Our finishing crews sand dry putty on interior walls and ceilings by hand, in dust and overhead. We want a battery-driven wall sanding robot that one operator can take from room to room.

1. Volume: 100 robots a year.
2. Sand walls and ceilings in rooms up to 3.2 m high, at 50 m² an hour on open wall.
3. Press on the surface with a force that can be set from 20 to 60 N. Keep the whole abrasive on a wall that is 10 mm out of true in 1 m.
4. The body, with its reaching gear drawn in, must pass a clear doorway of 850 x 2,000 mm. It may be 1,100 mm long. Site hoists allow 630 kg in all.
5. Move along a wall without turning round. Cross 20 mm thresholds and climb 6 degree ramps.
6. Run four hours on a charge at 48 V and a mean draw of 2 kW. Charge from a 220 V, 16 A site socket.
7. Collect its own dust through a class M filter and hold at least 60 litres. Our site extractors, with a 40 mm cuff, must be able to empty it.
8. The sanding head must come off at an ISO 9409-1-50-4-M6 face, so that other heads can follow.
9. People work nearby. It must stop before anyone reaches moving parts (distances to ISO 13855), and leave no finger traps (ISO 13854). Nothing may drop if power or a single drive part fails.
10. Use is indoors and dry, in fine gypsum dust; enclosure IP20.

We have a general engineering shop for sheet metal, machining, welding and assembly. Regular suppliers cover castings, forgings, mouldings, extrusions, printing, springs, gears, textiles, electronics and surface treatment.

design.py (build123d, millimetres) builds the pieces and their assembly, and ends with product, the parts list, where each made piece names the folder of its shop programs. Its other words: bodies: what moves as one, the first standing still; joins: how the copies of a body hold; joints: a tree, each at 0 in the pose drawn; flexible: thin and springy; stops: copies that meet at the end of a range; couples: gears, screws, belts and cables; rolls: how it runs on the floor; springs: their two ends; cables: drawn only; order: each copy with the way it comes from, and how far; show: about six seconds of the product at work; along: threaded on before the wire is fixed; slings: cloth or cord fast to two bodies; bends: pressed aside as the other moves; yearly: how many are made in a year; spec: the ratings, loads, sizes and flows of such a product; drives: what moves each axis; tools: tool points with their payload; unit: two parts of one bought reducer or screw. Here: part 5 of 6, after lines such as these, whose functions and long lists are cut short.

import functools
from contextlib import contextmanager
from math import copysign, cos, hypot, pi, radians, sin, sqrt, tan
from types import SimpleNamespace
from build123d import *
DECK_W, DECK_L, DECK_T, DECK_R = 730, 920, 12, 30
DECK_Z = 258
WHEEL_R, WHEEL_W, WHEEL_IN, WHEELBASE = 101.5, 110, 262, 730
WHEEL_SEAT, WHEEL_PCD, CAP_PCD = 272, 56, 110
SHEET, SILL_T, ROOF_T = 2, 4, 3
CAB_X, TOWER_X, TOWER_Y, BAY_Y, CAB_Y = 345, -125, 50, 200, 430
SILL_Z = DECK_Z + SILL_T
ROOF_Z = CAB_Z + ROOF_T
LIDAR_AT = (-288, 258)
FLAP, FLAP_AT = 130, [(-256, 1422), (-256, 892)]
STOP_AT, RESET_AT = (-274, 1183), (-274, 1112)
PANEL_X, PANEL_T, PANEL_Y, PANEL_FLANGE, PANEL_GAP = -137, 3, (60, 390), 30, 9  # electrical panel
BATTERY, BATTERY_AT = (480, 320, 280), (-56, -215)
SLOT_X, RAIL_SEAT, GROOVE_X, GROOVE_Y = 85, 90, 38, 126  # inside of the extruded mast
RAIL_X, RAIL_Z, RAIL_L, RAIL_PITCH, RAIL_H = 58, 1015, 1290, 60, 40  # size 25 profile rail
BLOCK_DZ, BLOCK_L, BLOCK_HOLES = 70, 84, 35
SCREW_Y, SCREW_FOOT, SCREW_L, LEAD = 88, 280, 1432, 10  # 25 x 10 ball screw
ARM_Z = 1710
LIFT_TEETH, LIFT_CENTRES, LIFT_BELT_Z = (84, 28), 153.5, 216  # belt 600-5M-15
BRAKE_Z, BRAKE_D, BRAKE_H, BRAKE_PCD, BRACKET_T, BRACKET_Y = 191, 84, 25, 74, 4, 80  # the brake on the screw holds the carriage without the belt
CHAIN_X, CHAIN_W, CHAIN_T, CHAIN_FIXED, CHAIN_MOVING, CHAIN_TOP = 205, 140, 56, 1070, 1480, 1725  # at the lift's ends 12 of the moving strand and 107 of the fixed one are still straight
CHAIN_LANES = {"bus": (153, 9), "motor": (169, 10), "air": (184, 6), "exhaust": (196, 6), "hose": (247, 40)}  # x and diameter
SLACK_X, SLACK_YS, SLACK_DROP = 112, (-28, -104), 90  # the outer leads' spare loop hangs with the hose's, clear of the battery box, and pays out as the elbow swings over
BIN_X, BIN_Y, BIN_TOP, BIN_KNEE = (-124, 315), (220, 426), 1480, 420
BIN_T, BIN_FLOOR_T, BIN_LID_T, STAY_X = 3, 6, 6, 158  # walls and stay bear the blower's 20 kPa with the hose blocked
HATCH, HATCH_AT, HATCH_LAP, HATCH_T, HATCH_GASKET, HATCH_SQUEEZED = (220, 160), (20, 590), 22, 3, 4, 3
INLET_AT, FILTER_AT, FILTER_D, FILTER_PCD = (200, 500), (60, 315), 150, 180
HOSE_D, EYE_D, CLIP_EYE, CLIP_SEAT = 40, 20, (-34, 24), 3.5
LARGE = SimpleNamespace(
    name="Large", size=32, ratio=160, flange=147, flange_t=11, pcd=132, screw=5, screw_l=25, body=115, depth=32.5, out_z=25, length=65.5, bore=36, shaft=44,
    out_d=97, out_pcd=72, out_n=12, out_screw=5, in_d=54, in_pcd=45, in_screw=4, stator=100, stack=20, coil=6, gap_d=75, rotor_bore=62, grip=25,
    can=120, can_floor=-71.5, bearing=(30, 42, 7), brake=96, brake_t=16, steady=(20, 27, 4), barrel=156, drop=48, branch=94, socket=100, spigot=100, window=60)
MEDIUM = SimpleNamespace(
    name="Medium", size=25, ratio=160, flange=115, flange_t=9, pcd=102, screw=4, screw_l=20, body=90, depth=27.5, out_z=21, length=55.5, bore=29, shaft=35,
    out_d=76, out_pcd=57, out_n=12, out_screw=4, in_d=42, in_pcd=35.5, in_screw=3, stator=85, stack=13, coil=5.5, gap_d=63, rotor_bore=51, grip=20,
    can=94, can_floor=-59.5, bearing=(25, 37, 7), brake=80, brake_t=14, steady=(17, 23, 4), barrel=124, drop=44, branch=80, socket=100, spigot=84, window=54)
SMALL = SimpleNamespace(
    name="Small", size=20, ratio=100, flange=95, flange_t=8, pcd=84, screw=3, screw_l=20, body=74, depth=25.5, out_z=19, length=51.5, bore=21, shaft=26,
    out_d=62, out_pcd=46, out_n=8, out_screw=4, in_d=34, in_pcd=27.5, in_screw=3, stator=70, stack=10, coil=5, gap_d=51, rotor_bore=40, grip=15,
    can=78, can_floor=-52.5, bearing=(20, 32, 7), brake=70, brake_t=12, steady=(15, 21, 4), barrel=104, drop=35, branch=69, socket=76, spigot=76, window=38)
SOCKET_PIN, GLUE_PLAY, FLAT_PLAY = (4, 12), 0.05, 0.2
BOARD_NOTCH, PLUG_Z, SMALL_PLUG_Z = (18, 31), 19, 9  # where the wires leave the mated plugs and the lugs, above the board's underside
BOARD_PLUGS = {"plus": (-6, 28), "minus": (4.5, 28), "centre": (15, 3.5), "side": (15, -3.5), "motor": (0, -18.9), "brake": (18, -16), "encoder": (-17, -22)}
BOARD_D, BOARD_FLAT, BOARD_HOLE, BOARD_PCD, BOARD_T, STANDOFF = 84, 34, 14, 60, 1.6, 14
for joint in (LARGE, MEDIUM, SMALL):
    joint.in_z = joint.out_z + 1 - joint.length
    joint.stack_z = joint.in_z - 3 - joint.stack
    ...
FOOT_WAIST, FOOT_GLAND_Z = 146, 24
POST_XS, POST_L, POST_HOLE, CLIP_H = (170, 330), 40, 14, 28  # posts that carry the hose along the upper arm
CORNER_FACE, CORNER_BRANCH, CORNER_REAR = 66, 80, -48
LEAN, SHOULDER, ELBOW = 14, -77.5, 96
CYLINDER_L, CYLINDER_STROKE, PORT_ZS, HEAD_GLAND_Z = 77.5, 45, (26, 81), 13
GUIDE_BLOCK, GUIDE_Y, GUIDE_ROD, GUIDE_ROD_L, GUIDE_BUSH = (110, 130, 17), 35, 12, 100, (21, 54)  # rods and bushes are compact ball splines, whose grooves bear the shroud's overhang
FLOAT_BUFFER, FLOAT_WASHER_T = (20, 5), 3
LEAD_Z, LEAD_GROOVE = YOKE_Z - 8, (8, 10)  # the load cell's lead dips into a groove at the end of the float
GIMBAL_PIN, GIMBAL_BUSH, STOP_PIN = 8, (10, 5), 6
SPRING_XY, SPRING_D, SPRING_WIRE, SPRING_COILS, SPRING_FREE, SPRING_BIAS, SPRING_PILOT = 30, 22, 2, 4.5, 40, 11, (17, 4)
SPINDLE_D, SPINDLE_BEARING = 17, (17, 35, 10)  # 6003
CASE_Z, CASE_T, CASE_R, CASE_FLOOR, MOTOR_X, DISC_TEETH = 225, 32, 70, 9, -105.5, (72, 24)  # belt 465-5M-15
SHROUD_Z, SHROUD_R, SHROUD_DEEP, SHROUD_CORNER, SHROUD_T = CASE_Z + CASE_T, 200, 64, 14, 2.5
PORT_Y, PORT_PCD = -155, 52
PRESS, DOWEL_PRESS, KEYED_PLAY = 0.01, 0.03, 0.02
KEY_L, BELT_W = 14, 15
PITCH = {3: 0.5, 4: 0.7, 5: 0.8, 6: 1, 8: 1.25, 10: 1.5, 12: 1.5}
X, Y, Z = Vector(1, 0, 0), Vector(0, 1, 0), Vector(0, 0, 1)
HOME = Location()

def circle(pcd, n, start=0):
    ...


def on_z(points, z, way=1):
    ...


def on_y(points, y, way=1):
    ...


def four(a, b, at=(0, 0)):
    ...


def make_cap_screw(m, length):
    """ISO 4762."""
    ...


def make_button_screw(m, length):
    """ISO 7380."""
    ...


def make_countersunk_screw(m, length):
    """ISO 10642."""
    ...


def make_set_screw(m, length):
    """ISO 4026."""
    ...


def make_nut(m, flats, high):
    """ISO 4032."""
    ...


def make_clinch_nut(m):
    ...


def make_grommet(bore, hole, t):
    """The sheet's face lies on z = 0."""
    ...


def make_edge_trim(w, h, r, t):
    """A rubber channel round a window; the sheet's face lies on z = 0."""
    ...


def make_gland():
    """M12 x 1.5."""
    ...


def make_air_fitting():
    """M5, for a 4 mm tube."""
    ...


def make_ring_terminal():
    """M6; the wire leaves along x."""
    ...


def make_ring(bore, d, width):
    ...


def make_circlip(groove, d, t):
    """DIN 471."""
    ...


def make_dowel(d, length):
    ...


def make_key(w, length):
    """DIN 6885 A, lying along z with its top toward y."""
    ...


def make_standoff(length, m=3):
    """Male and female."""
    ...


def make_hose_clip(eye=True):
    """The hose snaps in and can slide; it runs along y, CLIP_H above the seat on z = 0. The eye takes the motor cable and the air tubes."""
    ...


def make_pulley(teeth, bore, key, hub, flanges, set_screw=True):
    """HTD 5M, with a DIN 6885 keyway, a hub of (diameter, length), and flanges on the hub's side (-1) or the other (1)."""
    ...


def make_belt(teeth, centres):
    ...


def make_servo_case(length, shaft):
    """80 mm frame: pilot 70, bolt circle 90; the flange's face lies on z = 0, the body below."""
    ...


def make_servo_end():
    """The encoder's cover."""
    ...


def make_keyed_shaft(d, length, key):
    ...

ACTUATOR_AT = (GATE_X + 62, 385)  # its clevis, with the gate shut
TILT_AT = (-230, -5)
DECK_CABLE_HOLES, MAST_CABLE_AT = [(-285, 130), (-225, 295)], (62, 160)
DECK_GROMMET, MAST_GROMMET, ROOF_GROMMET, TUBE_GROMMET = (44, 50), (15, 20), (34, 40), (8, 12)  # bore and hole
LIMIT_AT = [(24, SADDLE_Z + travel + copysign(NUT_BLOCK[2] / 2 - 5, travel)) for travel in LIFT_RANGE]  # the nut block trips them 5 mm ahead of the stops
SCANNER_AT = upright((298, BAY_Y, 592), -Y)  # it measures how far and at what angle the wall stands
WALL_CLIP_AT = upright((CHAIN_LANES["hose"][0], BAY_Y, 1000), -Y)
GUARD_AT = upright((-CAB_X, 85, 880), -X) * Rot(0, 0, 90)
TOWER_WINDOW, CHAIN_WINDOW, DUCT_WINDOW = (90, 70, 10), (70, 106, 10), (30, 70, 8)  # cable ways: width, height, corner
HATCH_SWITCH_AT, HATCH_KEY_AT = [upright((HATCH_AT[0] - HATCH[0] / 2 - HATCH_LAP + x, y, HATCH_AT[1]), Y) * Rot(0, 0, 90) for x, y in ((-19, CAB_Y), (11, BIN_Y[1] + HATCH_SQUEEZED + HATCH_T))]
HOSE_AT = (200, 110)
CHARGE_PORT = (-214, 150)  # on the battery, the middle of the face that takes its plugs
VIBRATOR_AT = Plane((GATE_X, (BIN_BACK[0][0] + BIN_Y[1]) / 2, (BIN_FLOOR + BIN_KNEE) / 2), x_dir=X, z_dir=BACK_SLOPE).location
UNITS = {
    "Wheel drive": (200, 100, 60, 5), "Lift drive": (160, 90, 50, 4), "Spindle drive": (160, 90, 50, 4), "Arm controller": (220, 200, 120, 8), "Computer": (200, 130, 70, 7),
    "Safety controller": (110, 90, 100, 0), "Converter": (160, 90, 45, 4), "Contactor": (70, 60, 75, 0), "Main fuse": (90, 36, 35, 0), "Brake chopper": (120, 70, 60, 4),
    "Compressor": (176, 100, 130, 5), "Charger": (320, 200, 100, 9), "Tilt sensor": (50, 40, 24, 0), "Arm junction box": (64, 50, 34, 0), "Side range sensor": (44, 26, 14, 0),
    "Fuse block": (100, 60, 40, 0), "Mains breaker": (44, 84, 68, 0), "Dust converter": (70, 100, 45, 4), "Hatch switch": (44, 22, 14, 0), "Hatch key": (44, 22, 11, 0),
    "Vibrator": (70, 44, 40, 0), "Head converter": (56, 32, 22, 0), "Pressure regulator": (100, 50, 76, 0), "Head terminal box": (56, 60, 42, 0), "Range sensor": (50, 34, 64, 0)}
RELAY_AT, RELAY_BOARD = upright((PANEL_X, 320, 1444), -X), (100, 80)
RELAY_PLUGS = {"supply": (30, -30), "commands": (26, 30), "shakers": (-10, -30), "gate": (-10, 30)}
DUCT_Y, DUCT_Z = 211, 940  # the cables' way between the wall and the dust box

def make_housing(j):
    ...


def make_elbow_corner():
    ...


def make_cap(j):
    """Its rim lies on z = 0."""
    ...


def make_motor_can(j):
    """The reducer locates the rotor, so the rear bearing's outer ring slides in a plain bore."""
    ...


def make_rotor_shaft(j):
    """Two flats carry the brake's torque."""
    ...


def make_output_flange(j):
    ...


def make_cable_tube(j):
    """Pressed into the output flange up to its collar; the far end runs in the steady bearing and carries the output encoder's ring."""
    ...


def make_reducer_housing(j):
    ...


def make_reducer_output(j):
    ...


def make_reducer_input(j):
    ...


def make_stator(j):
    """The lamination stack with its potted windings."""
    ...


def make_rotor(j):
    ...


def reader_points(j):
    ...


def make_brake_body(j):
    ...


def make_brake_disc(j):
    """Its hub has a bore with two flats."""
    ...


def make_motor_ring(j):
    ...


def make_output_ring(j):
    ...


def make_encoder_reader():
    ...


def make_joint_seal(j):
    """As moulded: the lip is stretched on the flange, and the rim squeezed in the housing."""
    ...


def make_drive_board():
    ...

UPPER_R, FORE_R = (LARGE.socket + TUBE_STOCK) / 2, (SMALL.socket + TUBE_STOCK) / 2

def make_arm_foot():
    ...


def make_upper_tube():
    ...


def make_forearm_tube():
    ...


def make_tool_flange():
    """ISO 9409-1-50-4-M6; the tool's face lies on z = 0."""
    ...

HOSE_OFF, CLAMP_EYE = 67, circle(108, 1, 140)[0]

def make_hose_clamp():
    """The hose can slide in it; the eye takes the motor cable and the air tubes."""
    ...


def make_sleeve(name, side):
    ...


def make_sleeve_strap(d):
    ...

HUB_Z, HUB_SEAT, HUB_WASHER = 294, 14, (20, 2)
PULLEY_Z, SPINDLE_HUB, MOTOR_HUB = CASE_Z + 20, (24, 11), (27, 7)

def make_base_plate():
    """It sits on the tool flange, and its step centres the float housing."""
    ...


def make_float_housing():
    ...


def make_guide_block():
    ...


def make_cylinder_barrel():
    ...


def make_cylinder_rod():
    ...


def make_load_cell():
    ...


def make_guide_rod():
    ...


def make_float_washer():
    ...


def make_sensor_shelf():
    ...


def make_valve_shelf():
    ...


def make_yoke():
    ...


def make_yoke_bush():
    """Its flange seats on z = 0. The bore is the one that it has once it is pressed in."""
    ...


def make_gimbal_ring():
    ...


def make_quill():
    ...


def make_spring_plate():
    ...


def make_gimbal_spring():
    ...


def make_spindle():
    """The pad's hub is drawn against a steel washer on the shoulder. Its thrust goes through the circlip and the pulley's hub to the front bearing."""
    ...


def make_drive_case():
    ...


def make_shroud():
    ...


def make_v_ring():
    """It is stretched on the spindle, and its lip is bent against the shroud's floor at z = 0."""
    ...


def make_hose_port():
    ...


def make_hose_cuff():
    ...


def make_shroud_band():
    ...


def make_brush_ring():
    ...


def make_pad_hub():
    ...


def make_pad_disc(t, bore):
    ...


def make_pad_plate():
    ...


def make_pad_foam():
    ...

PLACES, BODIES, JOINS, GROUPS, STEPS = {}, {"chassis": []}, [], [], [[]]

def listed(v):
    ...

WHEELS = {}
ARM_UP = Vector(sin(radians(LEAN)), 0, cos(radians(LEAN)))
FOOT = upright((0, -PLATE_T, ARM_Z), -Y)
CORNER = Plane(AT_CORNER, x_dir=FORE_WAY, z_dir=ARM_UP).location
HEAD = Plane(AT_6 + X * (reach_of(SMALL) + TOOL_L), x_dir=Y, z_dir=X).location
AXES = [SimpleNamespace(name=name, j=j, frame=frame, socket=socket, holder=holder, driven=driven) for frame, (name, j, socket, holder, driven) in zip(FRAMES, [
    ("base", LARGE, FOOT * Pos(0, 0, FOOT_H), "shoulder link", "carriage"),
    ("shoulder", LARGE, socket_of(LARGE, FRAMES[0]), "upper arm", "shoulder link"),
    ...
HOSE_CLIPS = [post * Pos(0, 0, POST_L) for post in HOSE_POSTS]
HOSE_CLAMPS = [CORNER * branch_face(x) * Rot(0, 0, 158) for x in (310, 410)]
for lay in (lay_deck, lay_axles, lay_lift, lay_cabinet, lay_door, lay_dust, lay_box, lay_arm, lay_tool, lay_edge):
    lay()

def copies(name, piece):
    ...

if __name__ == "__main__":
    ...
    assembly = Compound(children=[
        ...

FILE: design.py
        *copies("Large cap", make_cap(LARGE)),  # Large cap
        *copies("Large motor can", make_motor_can(LARGE)),  # Large motor can
        *copies("Large rotor shaft", make_rotor_shaft(LARGE)),  # Large rotor shaft
        *copies("Large output flange", make_output_flange(LARGE)),  # Large output flange
        *copies("Large cable tube", make_cable_tube(LARGE)),  # Large cable tube
        *copies("Large reducer", make_reducer_housing(LARGE)),  # Large reducer
        *copies("Large reducer output", make_reducer_output(LARGE)),  # Large reducer output
        *copies("Large reducer input", make_reducer_input(LARGE)),  # Large reducer input
        *copies("Large stator", make_stator(LARGE)),  # Large stator
        *copies("Large rotor", make_rotor(LARGE)),  # Large rotor
        *copies("Large brake", make_brake_body(LARGE)),  # Large brake
        *copies("Large brake disc", make_brake_disc(LARGE)),  # Large brake disc
        *copies("Large motor encoder ring", make_motor_ring(LARGE)),  # Large motor encoder ring
        *copies("Large output encoder ring", make_output_ring(LARGE)),  # Large output encoder ring
        *copies("Large joint seal", make_joint_seal(LARGE)),  # Large joint seal
        *copies("Medium housing", make_housing(MEDIUM)),  # Medium housing
        *copies("Medium cap", make_cap(MEDIUM)),  # Medium cap
        *copies("Medium motor can", make_motor_can(MEDIUM)),  # Medium motor can
        *copies("Medium rotor shaft", make_rotor_shaft(MEDIUM)),  # Medium rotor shaft
        *copies("Medium output flange", make_output_flange(MEDIUM)),  # Medium output flange
        *copies("Medium cable tube", make_cable_tube(MEDIUM)),  # Medium cable tube
        *copies("Medium reducer", make_reducer_housing(MEDIUM)),  # Medium reducer
        *copies("Medium reducer output", make_reducer_output(MEDIUM)),  # Medium reducer output
        *copies("Medium reducer input", make_reducer_input(MEDIUM)),  # Medium reducer input
        *copies("Medium stator", make_stator(MEDIUM)),  # Medium stator
        *copies("Medium rotor", make_rotor(MEDIUM)),  # Medium rotor
        *copies("Medium brake", make_brake_body(MEDIUM)),  # Medium brake
        *copies("Medium brake disc", make_brake_disc(MEDIUM)),  # Medium brake disc
        *copies("Medium motor encoder ring", make_motor_ring(MEDIUM)),  # Medium motor encoder ring
        *copies("Medium output encoder ring", make_output_ring(MEDIUM)),  # Medium output encoder ring
        *copies("Medium joint seal", make_joint_seal(MEDIUM)),  # Medium joint seal
        *copies("Small housing", make_housing(SMALL)),  # Small housing
        *copies("Small cap", make_cap(SMALL)),  # Small cap
        *copies("Small motor can", make_motor_can(SMALL)),  # Small motor can
        *copies("Small rotor shaft", make_rotor_shaft(SMALL)),  # Small rotor shaft
        *copies("Small output flange", make_output_flange(SMALL)),  # Small output flange
        *copies("Small cable tube", make_cable_tube(SMALL)),  # Small cable tube
        *copies("Small reducer", make_reducer_housing(SMALL)),  # Small reducer
        *copies("Small reducer output", make_reducer_output(SMALL)),  # Small reducer output
        *copies("Small reducer input", make_reducer_input(SMALL)),  # Small reducer input
        *copies("Small stator", make_stator(SMALL)),  # Small stator
        *copies("Small rotor", make_rotor(SMALL)),  # Small rotor
        *copies("Small brake", make_brake_body(SMALL)),  # Small brake
        *copies("Small brake disc", make_brake_disc(SMALL)),  # Small brake disc
        *copies("Small motor encoder ring", make_motor_ring(SMALL)),  # Small motor encoder ring
        *copies("Small output encoder ring", make_output_ring(SMALL)),  # Small output encoder ring
        *copies("Small joint seal", make_joint_seal(SMALL)),  # Small joint seal
        *copies("Encoder reader", make_encoder_reader()),  # Encoder reader
        *copies("Drive board", make_drive_board()),  # Drive board
        *copies("Arm foot", make_arm_foot()),  # Arm foot
        *copies("Foot dowel", make_dowel(8, 24)),  # Foot dowel
        *copies("Tool dowel", make_dowel(6, 12)),  # Tool dowel
        *copies("Socket dowel", make_dowel(*SOCKET_PIN)),  # Socket dowel
        *copies("Upper arm tube", make_upper_tube()),  # Upper arm tube
        *copies("Forearm tube", make_forearm_tube()),  # Forearm tube
        *copies("Elbow corner", make_elbow_corner()),  # Elbow corner
        *copies("Tool flange", make_tool_flange()),  # Tool flange
        *copies("Hose clamp", make_hose_clamp()),  # Hose clamp
        *copies("Hose post", make_standoff(POST_L, 5)),  # Hose post
        *copies("Hose clip", make_hose_clip()),  # Hose clip
        *copies("Wall clip", make_hose_clip(eye=False)),  # Wall clip
        *copies("Shoulder sleeve left", make_sleeve("shoulder", -1)),  # Shoulder sleeve left
        *copies("Shoulder sleeve right", make_sleeve("shoulder", 1)),  # Shoulder sleeve right
        *copies("Upper arm sleeve left", make_sleeve("upper", -1)),  # Upper arm sleeve left
        *copies("Upper arm sleeve right", make_sleeve("upper", 1)),  # Upper arm sleeve right
        *copies("Forearm sleeve left", make_sleeve("fore", -1)),  # Forearm sleeve left
        *copies("Forearm sleeve right", make_sleeve("fore", 1)),  # Forearm sleeve right
        *copies("Upper arm strap", make_sleeve_strap(2 * UPPER_R)),  # Upper arm strap
        *copies("Forearm strap", make_sleeve_strap(2 * FORE_R)),  # Forearm strap
        *copies("Base plate", make_base_plate()),  # Base plate
        *copies("Float housing", make_float_housing()),  # Float housing
        *copies("Guide block", make_guide_block()),  # Guide block
        *copies("Ball bush", make_ring(GUIDE_ROD + 0.03, GUIDE_BUSH[0] - 0.03, GUIDE_BUSH[1])),  # Ball bush
        *copies("Float cylinder", make_cylinder_barrel()),  # Float cylinder
        *copies("Float cylinder rod", make_cylinder_rod()),  # Float cylinder rod
        *copies("Air fitting", make_air_fitting()),  # Air fitting
        *copies("Cable gland", make_gland()),  # Cable gland
        *copies("Load cell", make_load_cell()),  # Load cell
        *copies("Guide rod", make_guide_rod()),  # Guide rod
        *copies("Float buffer", make_ring(GUIDE_ROD - 0.3, *FLOAT_BUFFER)),  # Float buffer
        *copies("Float washer", make_float_washer()),  # Float washer
        *copies("Sensor shelf", make_sensor_shelf()),  # Sensor shelf
        *copies("Valve shelf", make_valve_shelf()),  # Valve shelf
        *copies("Yoke", make_yoke()),  # Yoke
        *copies("Yoke bush", make_yoke_bush()),  # Yoke bush
        *copies("Gimbal bush", make_ring(GIMBAL_PIN + 0.05, GIMBAL_BUSH[0] + 0.08, GIMBAL_BUSH[1])),  # Gimbal bush
        *copies("Gimbal ring", make_gimbal_ring()),  # Gimbal ring
        *copies("Inner gimbal pin", make_dowel(GIMBAL_PIN, 24)),  # Inner gimbal pin
        *copies("Outer gimbal pin", make_dowel(GIMBAL_PIN, 20)),  # Outer gimbal pin
        *copies("Gimbal stop pin", make_dowel(STOP_PIN, 20)),  # Gimbal stop pin
        *copies("Spindle housing", make_quill()),  # Spindle housing
        *copies("Spring plate", make_spring_plate()),  # Spring plate
        *copies("Gimbal spring", make_gimbal_spring()),  # Gimbal spring
        *copies("Lower gimbal spring", make_gimbal_spring()),  # Lower gimbal spring
        *copies("Spring pilot", make_ring(5.3, *SPRING_PILOT)),  # Spring pilot
        *copies("Spindle", make_spindle()),  # Spindle
        *copies("Spindle circlip", make_circlip(16.2, 22, 1)),  # Spindle circlip
        *copies("Spindle seal", make_v_ring()),  # Spindle seal
        *copies("Shaft key", make_key(5, KEY_L)),  # Shaft key
        *copies("Nut M5", make_nut(5, 8, 4.7)),  # Nut M5
        *copies("Drive case", make_drive_case()),  # Drive case
        *copies("Sanding motor", make_servo_case(96, 14)),  # Sanding motor
        *copies("Sanding motor cover", make_servo_end()),  # Sanding motor cover
        *copies("Sanding motor shaft", make_keyed_shaft(14, 30, 5)),  # Sanding motor shaft

        *copies("Sanding motor pulley", make_pulley(DISC_TEETH[1], 14, 5, MOTOR_HUB, (-1,))),  # Sanding motor pulley
        *copies("Spindle pulley", make_pulley(DISC_TEETH[0], SPINDLE_D + PRESS, 5, SPINDLE_HUB, (1,), set_screw=False)),  # Spindle pulley
        *copies("Spindle belt", make_belt(DISC_TEETH, -MOTOR_X)),  # Spindle belt
        *copies("Shroud", make_shroud()),  # Shroud
        *copies("Hose port", make_hose_port()),  # Hose port
        *copies("Hose cuff", make_hose_cuff()),  # Hose cuff
        *copies("Shroud band", make_shroud_band()),  # Shroud band
        *copies("Brush ring", make_brush_ring()),  # Brush ring
        *copies("Pad hub", make_pad_hub()),  # Pad hub
        *copies("Hub washer", make_ring(HUB_SEAT + 0.05, *HUB_WASHER)),  # Hub washer
        *copies("Pad washer", make_ring(6.4, 24, 3)),  # Pad washer
        *copies("Tube grommet", make_grommet(*TUBE_GROMMET, ROOF_T)),  # Tube grommet
        *copies("Roof grommet", make_grommet(*ROOF_GROMMET, ROOF_T)),  # Roof grommet
        *copies("Mast grommet", make_grommet(*MAST_GROMMET, DECK_T)),  # Mast grommet
        *copies("Deck grommet", make_grommet(*DECK_GROMMET, DECK_T + SILL_T)),  # Deck grommet
        *copies("Tower edge trim", make_edge_trim(*TOWER_WINDOW, SHEET)),  # Tower edge trim
        *copies("Chain edge trim", make_edge_trim(*CHAIN_WINDOW, SHEET)),  # Chain edge trim
        *copies("Duct edge trim", make_edge_trim(*DUCT_WINDOW, PANEL_T)),  # Duct edge trim
        *copies("Clinch nut M4", make_clinch_nut(4)),  # Clinch nut M4
        *copies("Clinch nut M5", make_clinch_nut(5)),  # Clinch nut M5
        *copies("Earth washer", make_ring(6.4, 11, 0.7)),  # Earth washer
        *copies("Earth terminal", make_ring_terminal()),  # Earth terminal
        *copies("Pad plate", make_pad_plate()),  # Pad plate
        *copies("Pad foam", make_pad_foam()),  # Pad foam
        *copies("Abrasive disc", make_pad_disc(1, 72)),  # Abrasive disc
        *copies("Button screw M4x8", make_button_screw(4, 8)),  # Button screw M4x8
        *copies("Button screw M4x8, thread lock", make_button_screw(4, 8)),  # Button screw M4x8, thread lock
        *copies("Button screw M5x8, thread lock", make_button_screw(5, 8)),  # Button screw M5x8, thread lock
        *copies("Cap screw M3x6", make_cap_screw(3, 6)),  # Cap screw M3x6
        *copies("Cap screw M3x10, thread lock", make_cap_screw(3, 10)),  # Cap screw M3x10, thread lock
        *copies("Cap screw M3x12", make_cap_screw(3, 12)),  # Cap screw M3x12
        *copies("Cap screw M3x20, thread lock", make_cap_screw(3, 20)),  # Cap screw M3x20, thread lock
        *copies("Cap screw M3x25, thread lock", make_cap_screw(3, 25)),  # Cap screw M3x25, thread lock
        *copies("Cap screw M4x6, thread lock", make_cap_screw(4, 6)),  # Cap screw M4x6, thread lock
        *copies("Cap screw M4x8, thread lock", make_cap_screw(4, 8)),  # Cap screw M4x8, thread lock
        *copies("Cap screw M4x10, thread lock", make_cap_screw(4, 10)),  # Cap screw M4x10, thread lock
        *copies("Cap screw M4x12, thread lock", make_cap_screw(4, 12)),  # Cap screw M4x12, thread lock
        *copies("Cap screw M4x14, thread lock", make_cap_screw(4, 14)),  # Cap screw M4x14, thread lock
        *copies("Cap screw M4x16, thread lock", make_cap_screw(4, 16)),  # Cap screw M4x16, thread lock
        *copies("Cap screw M4x20, thread lock", make_cap_screw(4, 20)),  # Cap screw M4x20, thread lock
        *copies("Cap screw M4x30, thread lock", make_cap_screw(4, 30)),  # Cap screw M4x30, thread lock
        *copies("Cap screw M5x10, thread lock", make_cap_screw(5, 10)),  # Cap screw M5x10, thread lock
        *copies("Cap screw M5x12, thread lock", make_cap_screw(5, 12)),  # Cap screw M5x12, thread lock
        *copies("Cap screw M5x14, thread lock", make_cap_screw(5, 14)),  # Cap screw M5x14, thread lock
        *copies("Cap screw M5x16, thread lock", make_cap_screw(5, 16)),  # Cap screw M5x16, thread lock
        *copies("Cap screw M5x18, thread lock", make_cap_screw(5, 18)),  # Cap screw M5x18, thread lock
        *copies("Cap screw M5x20, thread lock", make_cap_screw(5, 20)),  # Cap screw M5x20, thread lock
        *copies("Cap screw M5x25, thread lock", make_cap_screw(5, 25)),  # Cap screw M5x25, thread lock
        *copies("Cap screw M6x12, thread lock", make_cap_screw(6, 12)),  # Cap screw M6x12, thread lock
        *copies("Cap screw M6x14, thread lock", make_cap_screw(6, 14)),  # Cap screw M6x14, thread lock
        *copies("Cap screw M6x16", make_cap_screw(6, 16)),  # Cap screw M6x16
        *copies("Cap screw M6x16, thread lock", make_cap_screw(6, 16)),  # Cap screw M6x16, thread lock
        *copies("Cap screw M6x20, thread lock", make_cap_screw(6, 20)),  # Cap screw M6x20, thread lock
        *copies("Cap screw M6x22, thread lock", make_cap_screw(6, 22)),  # Cap screw M6x22, thread lock
        *copies("Cap screw M6x25, thread lock", make_cap_screw(6, 25)),  # Cap screw M6x25, thread lock
        *copies("Cap screw M6x45, thread lock", make_cap_screw(6, 45)),  # Cap screw M6x45, thread lock
        *copies("Cap screw M8x16, thread lock", make_cap_screw(8, 16)),  # Cap screw M8x16, thread lock
        *copies("Cap screw M8x22, thread lock", make_cap_screw(8, 22)),  # Cap screw M8x22, thread lock
        *copies("Cap screw M8x25, thread lock", make_cap_screw(8, 25)),  # Cap screw M8x25, thread lock
        *copies("Cap screw M10x35, thread lock", make_cap_screw(10, 35)),  # Cap screw M10x35, thread lock
        *copies("Countersunk screw M5x12, thread lock", make_countersunk_screw(5, 12)),  # Countersunk screw M5x12, thread lock
        *copies("Countersunk screw M6x16, thread lock", make_countersunk_screw(6, 16)),  # Countersunk screw M6x16, thread lock
        *copies("Countersunk screw M8x30, thread lock", make_countersunk_screw(8, 30)),  # Countersunk screw M8x30, thread lock
        *copies("Countersunk screw M10x25, thread lock", make_countersunk_screw(10, 25)),  # Countersunk screw M10x25, thread lock
        *copies("Countersunk screw M10x45, thread lock", make_countersunk_screw(10, 45)),  # Countersunk screw M10x45, thread lock
        *copies("Countersunk screw M10x70, thread lock", make_countersunk_screw(10, 70)),  # Countersunk screw M10x70, thread lock
        *copies("Set screw M4x5, thread lock", make_set_screw(4, 5)),  # Set screw M4x5, thread lock
    ])


def male(d, start, end, pitch=None):
    return {"male": True, "d": d, "pitch": pitch or PITCH[d], "from": list(start), "to": list(end)}


def female(d, places, depth, pitch=None):
    return [{"male": False, "d": d, "pitch": pitch or PITCH[d], "from": listed(p.position), "to": listed((p * Pos(0, 0, -depth)).position)} for p in places]


def hinge(name, on, moves, at, axis, span=None, **more):
    return {"name": name, "type": "hinge", "on": on, "moves": moves, "at": listed(at), "axis": listed(axis), **({"range": list(span)} if span else {}), **more}


def slide(name, on, moves, at, axis, span, **more):
    return {**hinge(name, on, moves, at, axis, span, **more), "type": "slide"}


def head_point(x, y, z):
    return (HEAD * Pos(x, y, z)).position


def drive(joint, by, rated, peak, speed, brake=True):
    return {"joint": joint, "by": by, "rated": rated, "peak": peak, "speed": speed, "brake": brake}


def arm_range(span, posed):
    return (-span - posed, span - posed)


# For each arm axis: the link nearer the foot, the link that moves, the sense, the range about its home, and rated torque, peak torque and speed.
# The ranges are the joints' own; the controller also keeps the links off each other, the carriage and the cabinet.
# Rated is the lesser of the reducer's lasting torque and the motor's through the reducer at 60% (wrists 65%), peak is the reducer's limit, and speed is what the winding gives at 48 V under load.
# The pad is pressed with 20 to 60 N. With that force, the payload, and the pad 1.13 m from the mast and up to 0.35 m below the first axis, the axes work within their rated torque (the first at 265 N m); for lower passes the robot stands nearer.
# Stretched out level, the first three carry up to four fifths of their peak: they only pass through such a pose, or rest in it on their brakes. An emergency stop on the brakes stays under the reducers' momentary 892, 408 and 191 N m.
# The controller shares out its 30 A among the six drives.
ARM = [("carriage", "shoulder link", Y, arm_range(175, LEAN), (281, 484, 60)), ("shoulder link", "upper arm", ARM_UP, arm_range(175, 90 + SHOULDER), (281, 484, 60)),
       ("upper arm", "forearm", ARM_UP, arm_range(160, ELBOW), (134, 229, 90)), ("forearm", "first wrist link", ARM_UP, arm_range(175, 0), (48, 107, 180)),
       ("first wrist link", "second wrist link", Y, arm_range(175, 0), (48, 107, 180)), ("second wrist link", "tool", X, arm_range(175, 0), (48, 107, 180))]


def pose(seconds, angles, **others):
    return {"move": {**{axis.name: angle for axis, angle in zip(AXES, angles)}, **others}, "seconds": seconds}


# ---------------------------------------------------------------- cables, tubes and the dust hose
BLACK, RED, GREY, BLUE, EARTH = "black rubber", "red plastic", "grey plastic", "#1f78b4 plastic", "#9ab81e plastic"


def cable(d, finish, *route, bend=3.6):
    """Straight runs between corners that are rounded to bend diameters. A name in the route sets the body, and a place the frame, of the corners that follow."""
    body, frame, corners = "chassis", HOME, []
    for item in route:
        if isinstance(item, str):
            body = item
        elif isinstance(item, Location):
            frame = item
        else:
            corners.append((body, (frame * Pos(Vector(item))).position))
    runs = [b - a for (_, a), (_, b) in zip(corners, corners[1:])]
    ways = [run.normalized() for run in runs]
    wants = [0, *(bend * d * tan(radians(a.get_angle(b)) / 2) for a, b in zip(ways, ways[1:])), 0]
    shares = [min(1, run.length / (a + b + 1)) for run, a, b in zip(runs, wants, wants[1:])]
    through = [(*corners[0], ways[0])]
    for k, (body, corner) in enumerate(corners[1:-1], 1):
        lead = wants[k] * min(shares[k - 1:k + 1])
        for point, way in ((corner - ways[k - 1] * lead, ways[k - 1]), (corner + ways[k] * lead, ways[k])):
            if (point - through[-1][1]).length > 2:
                through.append((body, point, way))
    through = [*through[:-1], *[p for p in through[-1:] if (p[1] - corners[-1][1]).length > 2 or len(through) == 1], (*corners[-1], ways[-1])]
    return {"d": d, "finish": finish, "through": [[body, [round(c, 2) for c in point], listed(way)] for body, point, way in through]}


def socket(name, u=0, v=0, k=0):
    """A point among a unit's sockets; u and v run from -1 to 1."""
    length, w, h, _ = UNITS[name]
    return (PLACES[name][k] * Pos(0.375 * length - 0.5 + u * (length / 8 - 8), v * (w / 3 - 6), h - 6)).position


def out(point, x):
    """The way from a socket on the panel out to the plane x."""
    return [point, (x, point.Y, point.Z)]


def into(point, x):
    return out(point, x)[::-1]


def link(d, finish, start, end, x):
    return cable(d, finish, *out(start, x), *into(end, x))


def relay_plug(name):
    return (RELAY_AT * Pos(*RELAY_PLUGS[name], STANDOFF + PLUG_Z)).position


def neck(name, k=0, deep=30):
    return (PLACES[name][k] * Pos(0, 0, -deep)).position


def duct(start, x, z):
    """From a socket through the panel's window into the gap behind the mast."""
    return [*out(start, x), (x, DUCT_Y, z), (-100, DUCT_Y, z)]


def chain_run(lane, below=45):
    """Up the energy chain, over its bend, and down through the carriage's bracket."""
    x, front, back = CHAIN_LANES[lane][0], 4 + CHAIN_T / 2, BAY_Y - CHAIN_T / 2
    top, knee = CHAIN_TOP - CHAIN_T / 2, (back - front) / (2 + sqrt(2))
    return [(x, back, top - knee), (x, back - knee, top), "carriage", (x, front + knee, top), (x, front, top - knee), (x, front, CHAIN_MOVING - below)]


def lead_run(lane, z):
    """From the duct through the wall's window and the chain."""
    x = CHAIN_LANES[lane][0]
    return [(x, DUCT_Y, z), (x, DUCT_Y, CHAIN_FIXED - 62), (x, BAY_Y - CHAIN_T / 2, CHAIN_FIXED - 18), *chain_run(lane)]


def arm_run(lane, k):
    """From the chain round the spare loop, through the eyes of the upper arm's clips and the forearm's clamps, then in a loop under the wrist."""
    x, (du, dv) = CHAIN_LANES[lane][0], ((4, 0), (-4.2, 3.3), (-4.2, -3.3))[k]
    (u, v), (a, b) = (CLIP_EYE[0] + du, CLIP_EYE[1] + dv), (CLAMP_EYE[0] + du, CLAMP_EYE[1] + dv)
    side, (back, front), top = x + SLACK_X, SLACK_YS, CHAIN_MOVING - 45
    return [(side, back, top), (side, back, top - SLACK_DROP), (side, front, top - SLACK_DROP), (x - 10, front, ARM_Z - 90),
            "upper arm", HOSE_CLIPS[0], (u, -110, v + 10), (u, -30, v), (u, 230, v), HOME, (335 + 11 * k, -600, 1795 + 11 * k),
            "forearm", HOSE_CLAMPS[0], (a - 45, b - 60, -88), (a, b, -35), (a, b, 150), HOME, (560, -700 + 12 * k, 1462 - 5 * k), "tool", (690, -725 + 12 * k, 1470 - 7 * k)]


def door_lead(name, k, v):
    """It crosses to the door along the hinges, in a bow that lets the door swing right back."""
    end = neck(name, k)
    return cable(4.5, BLACK, *out(socket("Safety controller", 1, v), -266), (-266, 370, 1400), (-318, 412, 1370), (-292, 386, 1300), "door", (-322, 380, 1240), (-262, end.Y, 1240), *into(end, -262))


def rear_run(x, z):
    """Past the fan and down behind the electrical panel."""
    return [(x, 378, 1290), (x + 30, 416, 1240), (x + 30, 416, z)]


def wheel_lead(name, start, x, *route):
    wheel = WHEELS[name]
    plug = (wheel.frame * Pos(17, 36, 50)).position
    toward = copysign(1, plug.Y)
    return cable(8, BLACK, *out(start, x), *route, wheel.on, (plug.X, plug.Y - 70 * toward, plug.Z), plug - Y * 9 * toward)


def scanner_lead(k, side, v, x, *route):
    """From the safety controller down the tower, and into the scanner from one side."""
    return cable(4, GREY, *out(socket("Safety controller", 1, v), x), *route, PLACES["Safety scanner"][k], (68 * side, -30, 25), (30 * side, -30, 25))


def from_battery(u):
    """From a plug of the battery down behind it, and through the tower's window."""
    x, y = BATTERY_AT[0] + CHARGE_PORT[0] + u, BATTERY_AT[1] + CHARGE_PORT[1]
    return [(x, y, TERMINAL_Z), (x, y + 60, TERMINAL_Z), (x + 32, y + 60, 314), (x + 32, 80, 314)]


def to_charger(u, v):
    return [socket("Charger", u, v) + Z * 43, socket("Charger", u, v)]


def board_frame(axis):
    return axis.frame * Pos(0, 0, axis.j.ring_z - STANDOFF) * Rot(180, 0, 0)


def from_plug(axis, name, rise=10):
    x, y = BOARD_PLUGS[name]
    z = PLUG_Z if name in ("plus", "minus") else SMALL_PLUG_Z
    return [axis.holder, board_frame(axis), (x, y, z), (x, y, z + rise)]


# The arm's bus: two PTFE leads of 4 mm2 with ring lugs, and a CAN lead. Diameter, colour, place in a hollow shaft, and place beside a motor
BUS = {"plus": (2.9, RED, (-1.5, -0.5), -3), "minus": (2.9, BLACK, (1.5, -0.5), 0), "data": (2.2, GREY, (0, 1.7), 3)}


def through_bore(axis, lead):
    """From the board through the hollow shaft to the output's face."""
    way, (u, v) = from_plug(axis, "centre" if lead == "data" else lead), BUS[lead][2]
    return [*way, (u, -v, way[-1][2]), axis.driven, axis.frame, (u, v, axis.j.face_z)]


def through_branch(axis, lead):
    """From the board past the motor to the branch's socket."""
    j, way, y = axis.j, from_plug(axis, "side" if lead == "data" else lead), BUS[lead][3]
    lane = j.stator / 2 + 5.5 + (j.barrel - SMALL.barrel) / 14
    return [*way, (lane, -y, way[-1][2]), axis.frame, (lane, y, -j.drop), (j.branch + 20, y, -j.drop)]


def backward(route):
    """The same corners from the other end."""
    body, frame, corners = "chassis", HOME, []
    for item in route:
        if isinstance(item, str):
            body = item
        elif isinstance(item, Location):
            frame = item
        else:
            corners.append((body, frame, item))
    return [item for corner in corners[::-1] for item in corner]


def joint_leads(axis):
    j, notch = axis.j, BOARD_NOTCH[1]
    coil, hole, reader = j.stator / 2 - 2.75, j.can_floor + 4, reader_points(j)[0][1]
    plug = BOARD_PLUGS["motor"][1]
    return [*(cable(2.2, RED, axis.holder, board_frame(axis), (x, plug, PLUG_Z), (x, plug, PLUG_Z + 10), (x, -39, PLUG_Z + 10), axis.frame, (x, 39, j.ring_z - 13),
                    *([] if j is SMALL else [(x, coil + 11.4, j.ring_z - 1)]), (x, coil + 11.4, hole), (x, coil, hole), bend=3.1) for x in (-2.3, 0, 2.3)),
            cable(2, BLACK, *from_plug(axis, "brake", 8), (6, -notch - 2, SMALL_PLUG_Z + 8), axis.frame, (6, notch + 2, j.ring_z)),
            cable(2, GREY, *from_plug(axis, "encoder", 8), (-6, -notch - 4, SMALL_PLUG_Z + 8), axis.frame, (-6, notch + 4, j.ring_z - 5), (-6, reader + 4, j.ring_z - 5))]


def arm_bus(lead):
    base, shoulder, elbow, wrist_1, wrist_2, wrist_3 = AXES
    d, colour, (u, v), y = BUS[lead]
    routes = [[*through_bore(base, lead), FOOT, (u, v, FOOT_GLAND_Z + v), (u, -118, FOOT_GLAND_Z + v)],
              [*through_branch(base, lead), *backward(through_bore(shoulder, lead))[3:]],
              [*through_branch(shoulder, lead), *backward(through_branch(elbow, lead))],
              [*through_bore(elbow, lead), CORNER, (0, y, 0), (CORNER_BRANCH + 12, y, 0), *backward(through_branch(wrist_1, lead))],
              *([*through_bore(a, lead)[:-3], *backward(through_branch(b, lead))] for a, b in ((wrist_1, wrist_2), (wrist_2, wrist_3)))]
    if lead == "data":  # on the last board its plug also gives the head its fused 48 V
        end = socket("Head converter", 0, -1)
        routes.append([*through_bore(wrist_3, lead), HEAD, (0, 1.5, HEAD_GLAND_Z), (96, 1.5, HEAD_GLAND_Z), HOME, end + Y * 25, end])
    return [cable(d, colour, *route, bend=3.1) for route in routes]


# Rails
#   220 V, 16 A, for charging only: inlet, residual current breaker, charger. The earth wire goes to its own screw in the deck, and on to the charger's case.
#   The charger feeds 55 A into the battery's own fused charge port, so the isolator switches everything else off, cord in or out. The battery tells charger and computer its charge and heat by CAN.
#   48 V battery, 100 A: battery plus, isolator, main fuse, first contactor; battery minus, second contactor.
#   48 V bus behind the contactors, through the fuse block at 30 A a way: two wheel drives (the first with the brake chopper), arm controller, lift drive, spindle drive, blower.
#   24 V, 20 A, from the converter, which has a 15 A way of the fuse block ahead of the contactors: computer, safety controller, fan and sensors.
#   24 V, 15 A, from the dust converter, which has a 15 A way behind the contactors: relay board (gate, shaker, vibrator) and compressor.
#   24 V on the head, 1.25 A: the head converter, fed with 48 V through the 1 A fuse of the last drive board, supplies the terminal box, and that the regulator and the sensors.
# Battery, contactors, the charger's output, the first converter's input and the arm's bus have a red and a black lead; every other supply cable carries both poles.
# Motors, each by one hybrid cable with its brake and encoder
#   front and rear wheels: first and second wheel drive, 30 A peak; lift servo: lift drive, 60 A peak; sanding motor: spindle drive, 50 A peak, through the chain and along the hose.
#   The lift drive also holds the screw brake open, and lets it close when it stops, or when the servo's holding current vanishes because the belt has gone.
#   arm: the controller's bus (48 V on 4 mm2, and CAN) runs through the chain, the junction box and the hollow joints. Its lugs are stacked on each drive board's two screw terminals, so that a board carries only its own current.
# Dust: the computer sets the blower's speed, and works the relay board, which reverses the gate actuator and switches filter shaker and vibrator. The gate opens only with the blower at rest,
#   when the operator has the site's extractor running on the funnel. The blower's air leaves through its sleeve, outside the cabinet.
# Sensors
#   lidar, wall scanner, tilt sensor, side range sensor, gate position, service sockets and pendant socket: computer.
#   safety scanners, limit switches, safety edge, hatch switch, the charger's mains contact, key switch and buttons (four cores each, for contact and lamp): safety controller.
#   load cell, cylinder sensor, head range sensor and pressure regulator: head terminal box, which is on the arm's CAN bus.
# Stop: the button, the scanners' fields, the safety edge, an open hatch and mains on the charger open both channels of the safety controller. It drops each contactor by an output of its own and reads its mirror contact back,
#   and it takes the torque off the drives and the arm; all brakes close. Gate, shaker, vibrator and compressor lose their supply.
#   The four scanners see all round at shin height. While arm, lift or disc run, their fields reach 2.7 m or to the wall (0.75 m of arm, the safety-rated limit in its controller, and the 1.95 of ISO 13855); the edge only backs them up.
TERMINAL_Z = DECK_Z + BATTERY[2] + 9
CABLES = [
    # 48 V
    cable(8, RED, (-226, -104, TERMINAL_Z), (-226, -190, TERMINAL_Z), (-260, -290, 564), (-322, -290, 564), (-322, -290, 530)),
    cable(8, RED, (-322, -290, 480), (-322, -290, 336), (-322, -40, 336), (-262, 20, 336), *into(socket("Main fuse", 1, 1), -262)),
    cable(8, BLACK, (-176, -86, TERMINAL_Z), (-176, -25, TERMINAL_Z), (-250, -25, 352), (-250, 70, 352), (-290, 130, 380), *into(socket("Contactor", 0, -1, 1), -290)),
    link(8, RED, socket("Main fuse", -1, -1), socket("Contactor", 0, -1), -240),
    link(8, RED, socket("Contactor", 0, 1), socket("Fuse block", 1, -1), -304),
    link(8, BLACK, socket("Contactor", 0, 1, 1), socket("Fuse block", -1, -1), -316),
    *(link(10, BLACK, socket("Fuse block", u, v), socket(name, 1, 1, k), x) for u, v, name, k, x in (
        (1, -0.3, "Wheel drive", 0, -292), (-1, -0.3, "Wheel drive", 1, -280), (1, 0.3, "Arm controller", 0, -290), (-1, 0.3, "Lift drive", 0, -220), (1, 1, "Spindle drive", 0, -234))),
    link(6, BLACK, socket("Brake chopper"), socket("Wheel drive", 0, -1), -225),
    link(8, RED, socket("Main fuse", -1, 1), socket("Fuse block", 0, 0), -328),
    link(4, RED, socket("Fuse block", 0, 0.6), socket("Converter", 1, -1), -276),
    link(4, BLACK, socket("Contactor", 1, -1, 1), socket("Converter", 0, -1), -270),
    link(7, BLACK, socket("Fuse block", 0, -0.6), socket("Dust converter", 0, -1), -246),
    cable(8, BLACK, *out(socket("Fuse block", -1, 1), -262), (-262, 380, 1290), (-160, 405, 1290), (-160, 405, 1498), (-75, 405, 1498), (-75, 405, 1600), (-40, 360, 1600), (12, 351, 1600)),
    # charging
    cable(8, BLACK, neck("Charging socket"), (-267, 145, 688), (-267, 145, 612), *into(socket("Mains breaker", 0, 1), -267)),
    cable(8, BLACK, *out(socket("Mains breaker", 0, -1), -300), (-300, 130, 480), (-300, 130, 160), (-200, -40, 170), socket("Charger", 0, -0.3) + Z * 43, socket("Charger", 0, -0.3)),
    cable(3.5, EARTH, neck("Charging socket") - X * 7, (-274, 160, 688), (-275, 272, 400), (-275, 272, SILL_Z + 3.5), (-275, 246, SILL_Z + 3.5)),
    cable(3.5, EARTH, (-275, 204, SILL_Z + 2.7), (-275, 188, SILL_Z + 2.7), (-275, 170, 290), (-275, 140, 290), (-275, 140, 180), socket("Charger", 0, -0.8) + Z * 43, socket("Charger", 0, -0.8)),
    cable(8, RED, *from_battery(-16), (-262, 108, 314), (-274, 126, 300), (-272, 128, 170), *to_charger(0, 0.5), bend=3.1),
    cable(8, BLACK, *from_battery(-5), (-250, 112, 326), (-283, 130, 312), (-285, 130, 160), *to_charger(0, 0.2), bend=3.1),
    cable(4, GREY, *from_battery(5), (-236, 125, 314), (-270, 137, 290), (-270, 137, 176), (-100, 10, 172), *to_charger(1, 0.7)),
    cable(4, GREY, *from_battery(14), (-222, 130, 314), (-222, 130, 1290), *into(socket("Computer", 0, -0.5), -222)),
    cable(4, BLACK, *out(socket("Safety controller", 1, 0.75), -320), (-320, 128, 1400), (-320, 128, 420), (-268, 122, 300), (-268, 122, 178), *to_charger(1, -0.55)),
    # motors
    wheel_lead("rear left wheel", socket("Wheel drive", -1, -1, 1), -250, (-250, 295, 400), (-232, 295, 300), (-215, 285, 138)),
    cable(8, BLACK, *out(socket("Wheel drive", -1, 0, 1), -262), (-262, 305, 400), (-222, 305, 300), (-212, 292, 150), (-10, 300, 146), (-10, 382, 139), (36, 382, 139)),
    wheel_lead("front left wheel", socket("Wheel drive", 0, 0), -296, (-296, 140, 400), (-296, 140, 150), (-200, -200, 160)),
    wheel_lead("front right wheel", socket("Wheel drive", 1, 0), -285, (-285, 144, 400), (-285, 144, 162), (-200, -185, 172)),
    cable(8, BLACK, *out(socket("Lift drive", 0, 0), -266), (-266, 122, 930), (-215, 122, 600), (-215, 100, 305), (-200, -35, 305), (-150, -35, 280), (215, -35, 280), (215, 134, 280), (215, 134, 391), (LIFT_CENTRES + 14, 134, 391)),
    cable(4, BLACK, *out(socket("Lift drive", 1, -0.3), -302), (-302, 122, 930), (-302, 122, 420), (-298, 122, 170), (-100, SCREW_Y, 178), (-BRAKE_D / 2, SCREW_Y, 178)),
    cable(CHAIN_LANES["bus"][1], GREY, *duct(socket("Arm controller", -1, 1), -290, DUCT_Z + 24), *lead_run("bus", DUCT_Z + 24), (153, -48, CHAIN_MOVING - 45), (72, -45, 1560), (40, -45, 1560)),
    cable(CHAIN_LANES["motor"][1], BLACK, *duct(socket("Spindle drive", -1, -1), -240, DUCT_Z + 12), *lead_run("motor", DUCT_Z + 12), *arm_run("motor", 0), (800, -790, 1590), (830, -830, 1790),
          "shroud", HEAD, (MOTOR_X, 105, CASE_Z - 76), (MOTOR_X, 52, CASE_Z - 76)),
    *(run for lead in BUS for run in arm_bus(lead)),
    *(lead for axis in AXES for lead in joint_leads(axis)),
    # 24 V and signals
    link(5, GREY, socket("Converter", 1, 1), socket("Computer", -1, -1), -225),
    link(5, GREY, socket("Converter", 0, 1), socket("Safety controller", -1, -1), -252),
    link(4, GREY, socket("Dust converter", 0, 1), relay_plug("supply"), -222),
    link(4, GREY, socket("Computer", 0, 1), relay_plug("commands"), -258),
    *(link(4, GREY, socket("Safety controller", -1, 1 - 0.3 * k), socket("Contactor", 0, 0, k), -264 - 6 * k) for k in (0, 1)),
    *(link(4, GREY, socket("Safety controller", -1, 0.4 - 0.25 * n), socket(name, 1, -0.7, k), -272 - 2.5 * n) for n, (name, k) in enumerate((
        ("Spindle drive", 0), ("Lift drive", 0), ("Arm controller", 0), ("Wheel drive", 1), ("Wheel drive", 0)))),
    link(4, GREY, socket("Computer", 1, 1), socket("Safety controller", 0, -1), -246),
    *(link(4, GREY, socket(*a), socket(*b), x) for a, b, x in (
        (("Computer", 0, -1), ("Spindle drive", 0, 1), -232), (("Spindle drive", 0, -1), ("Lift drive", 0, 1), -198), (("Lift drive", -1, -1), ("Arm controller", 0, 1), -268),
        (("Arm controller", 0, -1), ("Wheel drive", 0, 1, 1), -268), (("Wheel drive", 0, -1, 1), ("Wheel drive", 0, 1), -208))),
    cable(5, BLACK, *out(socket("Dust converter", 0, 0.4), -250), (-250, 380, 1275), (-150, 413, 1275), (-150, 413, 1498), (-68, 413, 1498), (-68, 413, 1540), (170, 400, 1540), (170, 300, 1670),
          socket("Compressor", -1, 1) + Z * 31, socket("Compressor", -1, 1)),
    cable(3, BLACK, *out(relay_plug("shakers"), -215), (-215, 396, 1455), (-145, 396, 1455), (-145, 396, 1497), (-30, 396, 1497), (-8, 389, BIN_TOP + BIN_LID_T + 3)),
    cable(3, BLACK, *out(relay_plug("shakers"), -222), *rear_run(-222, 334), (-20, 394, 334), VIBRATOR_AT, (-35, 0, 20)),
    cable(4, GREY, *out(socket("Computer", -1, 0.5), -240), (-240, 398, 1305), (-152, 398, 1305), (-152, 398, 1502), (-82, 398, 1502), (-82, 398, 1585), (-40, 356, 1585), (12, 351, 1585)),
    cable(3, BLACK, *out(socket("Converter", -1, -1), -235), (-235, 415, 1280), (-235, 415, 1320)),
    *(cable(4, colour, *out(start, x), *rear_run(x, z), (-98, 418, z), (-98, ACTUATOR_AT[1] + 16, z)) for colour, start, x, z in (
        (BLACK, relay_plug("gate"), -230, 305), (GREY, socket("Computer", -1, 0), -238, 295))),
    cable(4, BLACK, *out(socket("Safety controller", 1, -0.5), -274), (-274, 115, STOP_AT[1]), neck("Emergency stop button", 0, 40)),
    cable(4.5, BLACK, *out(socket("Safety controller", 0, -0.5), -292), (-292, 118, 1400), (-292, 118, RESET_AT[1]), (-274, 104, RESET_AT[1]), neck("Push button")),
    *(door_lead("Push button", k, 0.1 * k) for k in (1, 2, 3, 4)),
    door_lead("Key switch", 0, 0.5),
    cable(3, BLACK, *duct(socket("Safety controller", 0, 0), -260, DUCT_Z - 8), (319, DUCT_Y, DUCT_Z - 8), (319, 235, 880), (319, 235, 810), neck("Piezo button", 0, 14)),
    cable(4, BLACK, *out(socket("Safety controller", 1, 1), -316), (-316, 122, 1400), (-316, 122, 420), (-290, 116, 320), (-290, 116, 225), (-300, 180, 238),
          (-320, 400, 238), (-DECK_W / 2 + 12, DECK_L / 2 - 6, 238)),
    *(cable(3, BLACK, *out(socket("Safety controller", 0, 0.5 + 0.5 * k), -306 - 4 * k), (-306 - 4 * k, 122, 1400), (-306 - 4 * k, 122, 420), (-280, 114 + 4 * k, 320), (-280, 114 + 4 * k, 176), (MAST_CABLE_AT[0], 157 + 6 * k, 176),
            (MAST_CABLE_AT[0], 157 + 6 * k, 300), (x, 157 + 6 * k, z), (x, GROOVE_Y, z)) for k, (x, z) in enumerate(LIMIT_AT)),
    cable(5, BLACK, *out(socket("Computer", -1, 1), -288), (*LIDAR_AT, 1440), (*LIDAR_AT, ROOF_Z)),
    *(cable(5, GREY, *out(socket("Computer", 1, -k), -256), (-256, 120, 1330 - 60 * k), (-256, 120, z), (-256, TOWER_Y + 22, z)) for k, (_, z) in enumerate(FLAP_AT)),
    cable(3, GREY, *out(socket("Computer", 1, -0.5), -300), (-300, 120, 1270), (-300, 105, 880), GUARD_AT.position),
    cable(4, GREY, *duct(socket("Computer", 0, 0.25), -282, DUCT_Z - 16), (100, DUCT_Y, DUCT_Z - 16), (100, 215, 592), SCANNER_AT, (0, 0, -15), (0, 0, 0)),
    scanner_lead(0, -1, -0.85, -284, (-284, 200, 1250), (-284, 280, 420), (-234, 284, 300), (-234, 284, 172), (-160, 180, 172), (-160, -200, 176), "front axle", (160, -290, 176), (160, -290, 222), (160, -420, 222)),
    scanner_lead(1, -1, -1, -278, (-278, 205, 1250), (-278, 270, 420), (-216, 286, 300), (-216, 286, 222), (-160, 310, 222), (-160, 420, 222)),
    scanner_lead(2, 1, -0.7, -290, (-290, 195, 1250), (-290, 290, 420), (-240, 302, 300), (-240, 302, 226), (-343, 200, 226), (-343, 60, 179)),
    scanner_lead(3, 1, -0.25, -296, (-296, 190, 1250), (-296, 300, 420), (-226, 280, 300), (-226, 280, 178), (-150, 180, 178), (-150, -150, 178), (343, -165, 179)),
    cable(4, BLACK, *out(socket("Safety controller", 0, 0.25), -246), *rear_run(-246, HATCH_AT[1]), (-170, 404, HATCH_AT[1]), HATCH_SWITCH_AT, (0, 0, -26), (0, 0, 0)),
    cable(4, GREY, *duct(socket("Computer", 0, 0.5), -254, DUCT_Z - 24), (275, 215.5, DUCT_Z - 24), (275, 215.5, 762), (275, 244, 762), (275, 244, 735), neck("Pendant socket", 0, 10), bend=3.1),
    cable(4, GREY, *out(socket("Computer", 1, 0.5), -240), (-240, 125, 1280), (-228, 125, 600), (-228, 100, 325), (socket("Tilt sensor").X, TILT_AT[1], 325), socket("Tilt sensor")),
    # the head's sensors
    cable(3, BLACK, "tool", socket("Head converter", 0, 1), socket("Head converter", 0, 1) + Y * 32, HEAD, (103, 90, 58), (30, 90, 58)),
    cable(3, BLACK, "tool", HEAD, (-30, 100, 78), (-52, 100, 78), PLACES["Range sensor"][0], (48, 0, 30), (25, 0, 30)),
    cable(3, BLACK, "tool", HEAD, (20, -1.6, 36), (32, -1.6, 36), (32, -1.6, HEAD_GLAND_Z), (98, -1.6, HEAD_GLAND_Z), (98, 98, HEAD_GLAND_Z), (98, 98, 50), (30, 98, 50)),
    cable(3, BLACK, "tool", HEAD, (-30, 90, 66), (-72, 90, 66), (-72, -100, 110), (-25, -100, 110)),
    cable(3, BLACK, "tool", HEAD, (30, 90, 74), (80, 90, 74), (85, 50, 150), "yoke", (49, 0, 155), (49, 0, LEAD_Z), (12, 0, LEAD_Z)),
    # air: supply, exhaust back to the cabinet, and both sides of the piston
    cable(6, BLUE, socket("Compressor"), socket("Compressor") + Z * 40, (240, DUCT_Y, ROOF_Z + 164), (240, DUCT_Y, DUCT_Z + 10), *lead_run("air", DUCT_Z + 10), *arm_run("air", 1),
          (770, -705, 1600), (818, -705, 1600)),
    cable(6, BLUE, "tool", (818, -720, 1585), (775, -720, 1585), *backward([*lead_run("exhaust", 800), *arm_run("exhaust", 2)])),
    *(cable(4, BLUE, "tool", HEAD, (-25, -90, z + 15), (-78, -90, z + 15), (-78, 0, z), (-36.7, 0, z)) for z in PORT_ZS),
    # dust: a stretch hose, which slides in its holders as the wrist turns; its loop under the carriage passes beside the battery box
    cable(HOSE_D, BLACK, (*HOSE_AT, INLET_AT[1] + 50), (*HOSE_AT, 690), WALL_CLIP_AT, (0, -100, CLIP_H), HOME, *chain_run("hose", 12), (294, 32, 1315), (286, -140, 1315),
          "upper arm", HOSE_CLIPS[0], (0, -165, CLIP_H + 12), (0, -30, CLIP_H), (0, 210, CLIP_H), HOME, (385, -645, 1868),
          "forearm", HOSE_CLAMPS[0], (HOSE_OFF + 4, 0, -118), (HOSE_OFF, 0, -6), (HOSE_OFF, 0, 170), HOME, "tool", (729, -740, 1545), (905, -720, 1532),
          "shroud", HEAD, (0, PORT_Y, SHROUD_Z - 90), (0, PORT_Y, SHROUD_Z - 41), bend=3.1),
]

product = {
    "name": "Wall sanding construction robot on Mecanum wheels",
    "yearly": 100,
    "pieces": {
        "Deck plate": {"folder": "deck_plate", "material": "mild steel S235", "finish": "#f58ab0 paint"},
        "Long beam": {"folder": "long_beam", "material": "mild steel S235", "finish": "#f58ab0 paint"},
        "Cross beam": {"folder": "cross_beam", "material": "mild steel S235", "finish": "#f58ab0 paint"},
        "Chute": {"folder": "chute", "material": "mild steel S235", "finish": "#f58ab0 paint"},
        "Dust funnel": {"folder": "dust_funnel", "material": "PA12", "finish": "#3a3a3a plastic"},
        "Safety edge": {"bought": "pressure-sensitive safety edge 28 x 20, 24 V, 3.4 m long, with a foot for a C-rail", "material": "rubber EPDM", "finish": "#4a3a3a rubber", "grams": 1500},
        "Long edge rail": {"bought": "C-rail 24 x 8 for a safety edge, 860 long, drilled", "material": "aluminium", "finish": "aluminium", "grams": 185},
        "Short edge rail": {"bought": "C-rail 24 x 8 for a safety edge, 670 long, drilled", "material": "aluminium", "finish": "aluminium", "grams": 145},

        "Belly pan": {"folder": "belly_pan", "material": "mild steel S235", "finish": "#7d7a72 paint"},
        "Scanner bracket": {"folder": "scanner_bracket", "material": "mild steel S235", "finish": "#3a3a3a paint"},
        "Axle bar": {"folder": "axle_bar", "material": "mild steel S235", "finish": "#3a3a3a paint"},
        "Axle cheek": {"folder": "axle_cheek", "material": "mild steel S235", "finish": "#3a3a3a paint"},
        "Fender": {"folder": "fender", "material": "mild steel S235", "finish": "#646464 paint"},
        "Pivot lug": {"folder": "pivot_lug", "material": "mild steel S235", "finish": "zinc steel"},
        "Pivot pin": {"folder": "pivot_pin", "material": "steel C45", "finish": "zinc steel"},
        "Pivot bush": {"bought": "flanged sintered bronze bush 16 x 22 x 25", "material": "sintered bronze", "finish": "bronze", "grams": 38},
        "Pivot circlip": {"bought": "circlip DIN 471 16 x 1", "material": "spring steel", "finish": "blackened steel", "grams": 1, "flexible": True},
        "Axle spacer": {"folder": "axle_spacer", "material": "mild steel S235", "finish": "zinc steel"},
        "Axle buffer": {"bought": "rubber buffer 30 x 37 with M10 stud", "material": "rubber NR", "finish": "black rubber", "grams": 50, "threads": [male(10, (0, 0, 0), (0, 0, -14))]},
        "Hub housing": {"folder": "hub_housing", "material": "aluminium 6061-T6", "finish": "aluminium"},
        "Wheel shaft": {"folder": "wheel_shaft", "material": "steel C45", "finish": "blackened steel"},
        "Hub bearing inner ring": {"bought": "ball bearing 6007-2RS, 35 x 62 x 14", "material": "bearing steel", "finish": "steel", "grams": 50},
        "Hub bearing outer ring": {"bought": "ball bearing 6007-2RS, 35 x 62 x 14", "material": "bearing steel", "finish": "steel", "grams": 100},
        "Spindle bearing inner ring": {"bought": "ball bearing 6003-2RS, 17 x 35 x 10", "material": "bearing steel", "finish": "steel", "grams": 13},
        "Spindle bearing outer ring": {"bought": "ball bearing 6003-2RS, 17 x 35 x 10", "material": "bearing steel", "finish": "steel", "grams": 26},
        "Large rotor bearing inner ring": {"bought": "ball bearing 6806-2RS, 30 x 42 x 7", "material": "bearing steel", "finish": "steel", "grams": 10},
        "Large rotor bearing outer ring": {"bought": "ball bearing 6806-2RS, 30 x 42 x 7", "material": "bearing steel", "finish": "steel", "grams": 16},
        "Large wave spring": {"bought": "bearing preload wave spring for a 42 bore, 4 free, 115 N at 2", "material": "spring steel", "finish": "blackened steel", "grams": 1, "flexible": True},
        "Medium rotor bearing inner ring": {"bought": "ball bearing 6805-2RS, 25 x 37 x 7", "material": "bearing steel", "finish": "steel", "grams": 8},
        "Medium rotor bearing outer ring": {"bought": "ball bearing 6805-2RS, 25 x 37 x 7", "material": "bearing steel", "finish": "steel", "grams": 14},
        "Medium wave spring": {"bought": "bearing preload wave spring for a 37 bore, 4 free, 100 N at 2", "material": "spring steel", "finish": "blackened steel", "grams": 1, "flexible": True},
        "Small rotor bearing inner ring": {"bought": "ball bearing 6804-2RS, 20 x 32 x 7", "material": "bearing steel", "finish": "steel", "grams": 7},
        "Small rotor bearing outer ring": {"bought": "ball bearing 6804-2RS, 20 x 32 x 7", "material": "bearing steel", "finish": "steel", "grams": 11},
        "Small wave spring": {"bought": "bearing preload wave spring for a 32 bore, 4 free, 90 N at 2", "material": "spring steel", "finish": "blackened steel", "grams": 1, "flexible": True},
        "Large tube bearing inner ring": {"bought": "ball bearing 6704-ZZ, 20 x 27 x 4", "material": "bearing steel", "finish": "steel", "grams": 2.5},
        "Large tube bearing outer ring": {"bought": "ball bearing 6704-ZZ, 20 x 27 x 4", "material": "bearing steel", "finish": "steel", "grams": 3.5},
        "Medium tube bearing inner ring": {"bought": "ball bearing 6703-ZZ, 17 x 23 x 4", "material": "bearing steel", "finish": "steel", "grams": 1.5},
        "Medium tube bearing outer ring": {"bought": "ball bearing 6703-ZZ, 17 x 23 x 4", "material": "bearing steel", "finish": "steel", "grams": 2.5},
        "Small tube bearing inner ring": {"bought": "ball bearing 6702-ZZ, 15 x 21 x 4", "material": "bearing steel", "finish": "steel", "grams": 1.5},
        "Small tube bearing outer ring": {"bought": "ball bearing 6702-ZZ, 15 x 21 x 4", "material": "bearing steel", "finish": "steel", "grams": 2},
        "Hub circlip": {"bought": "circlip DIN 471 35 x 1.5", "material": "spring steel", "finish": "blackened steel", "grams": 4, "flexible": True},
        "Wheel gearmotor": {"bought": "servo gearmotor 48 V 400 W, planetary gearbox 50:1, 50 N m at the output, brake, encoder", "material": "aluminium and steel", "finish": "#33352f paint", "grams": 3800},
        "Wheel gearmotor shaft": {"bought": "servo gearmotor 48 V 400 W, planetary gearbox 50:1, 50 N m at the output, brake, encoder", "material": "alloy steel", "finish": "steel", "grams": 200},
        "Left-hand wheel": {"bought": "Mecanum wheel 203 x 110, left-hand, heavy duty, roller pins 10, 300 kg", "material": "steel", "finish": "#8a7f78 paint", "grams": 5550, "threads": female(4, on_z(circle(CAP_PCD, 4, 22.5), WHEEL_IN + WHEEL_W), 8)},
        "Left-hand roller": {"bought": "Mecanum wheel 203 x 110, left-hand, heavy duty, roller pins 10, 300 kg", "material": "polyurethane on steel", "finish": "#9a8668 rubber", "grams": 260},
        "Right-hand wheel": {"bought": "Mecanum wheel 203 x 110, right-hand, heavy duty, roller pins 10, 300 kg", "material": "steel", "finish": "#8a7f78 paint", "grams": 5550, "threads": female(4, on_z(circle(CAP_PCD, 4, 22.5), WHEEL_IN + WHEEL_W), 8)},
        "Right-hand roller": {"bought": "Mecanum wheel 203 x 110, right-hand, heavy duty, roller pins 10, 300 kg", "material": "polyurethane on steel", "finish": "#9a8668 rubber", "grams": 260},
        "Hub cap": {"folder": "hub_cap", "material": "steel DC01", "finish": "#e59ab4 paint"},
        "Mast": {"folder": "mast", "material": "aluminium 6063-T6", "finish": "#c9c6c0 aluminium"},
        "Mast dowel": {"bought": "ISO2338 8x24"},
        "Mast head": {"folder": "mast_head", "material": "aluminium 6061-T6", "finish": "aluminium"},
        "Lift rail": {"bought": "profile rail and carriage 25, standard, 1290 long, 26.5 kN", "material": "bearing steel", "finish": "ground steel", "grams": 4140},
        "Rail block": {"bought": "profile rail and carriage 25, standard, 1290 long, 26.5 kN", "material": "bearing steel", "finish": "ground steel", "grams": 510, "threads": female(6, on_y(four(BLOCK_HOLES / 2, BLOCK_HOLES / 2), -RAIL_H, -1), 8)},
        "End stop": {"bought": "rail end stop with polyurethane buffer", "material": "polyurethane on steel", "finish": "black plastic", "grams": 110},
        "Limit switch": {"bought": "flat inductive limit switch 24 V, 5 mm on any metal", "material": "PBT", "finish": "yellow plastic", "grams": 20},
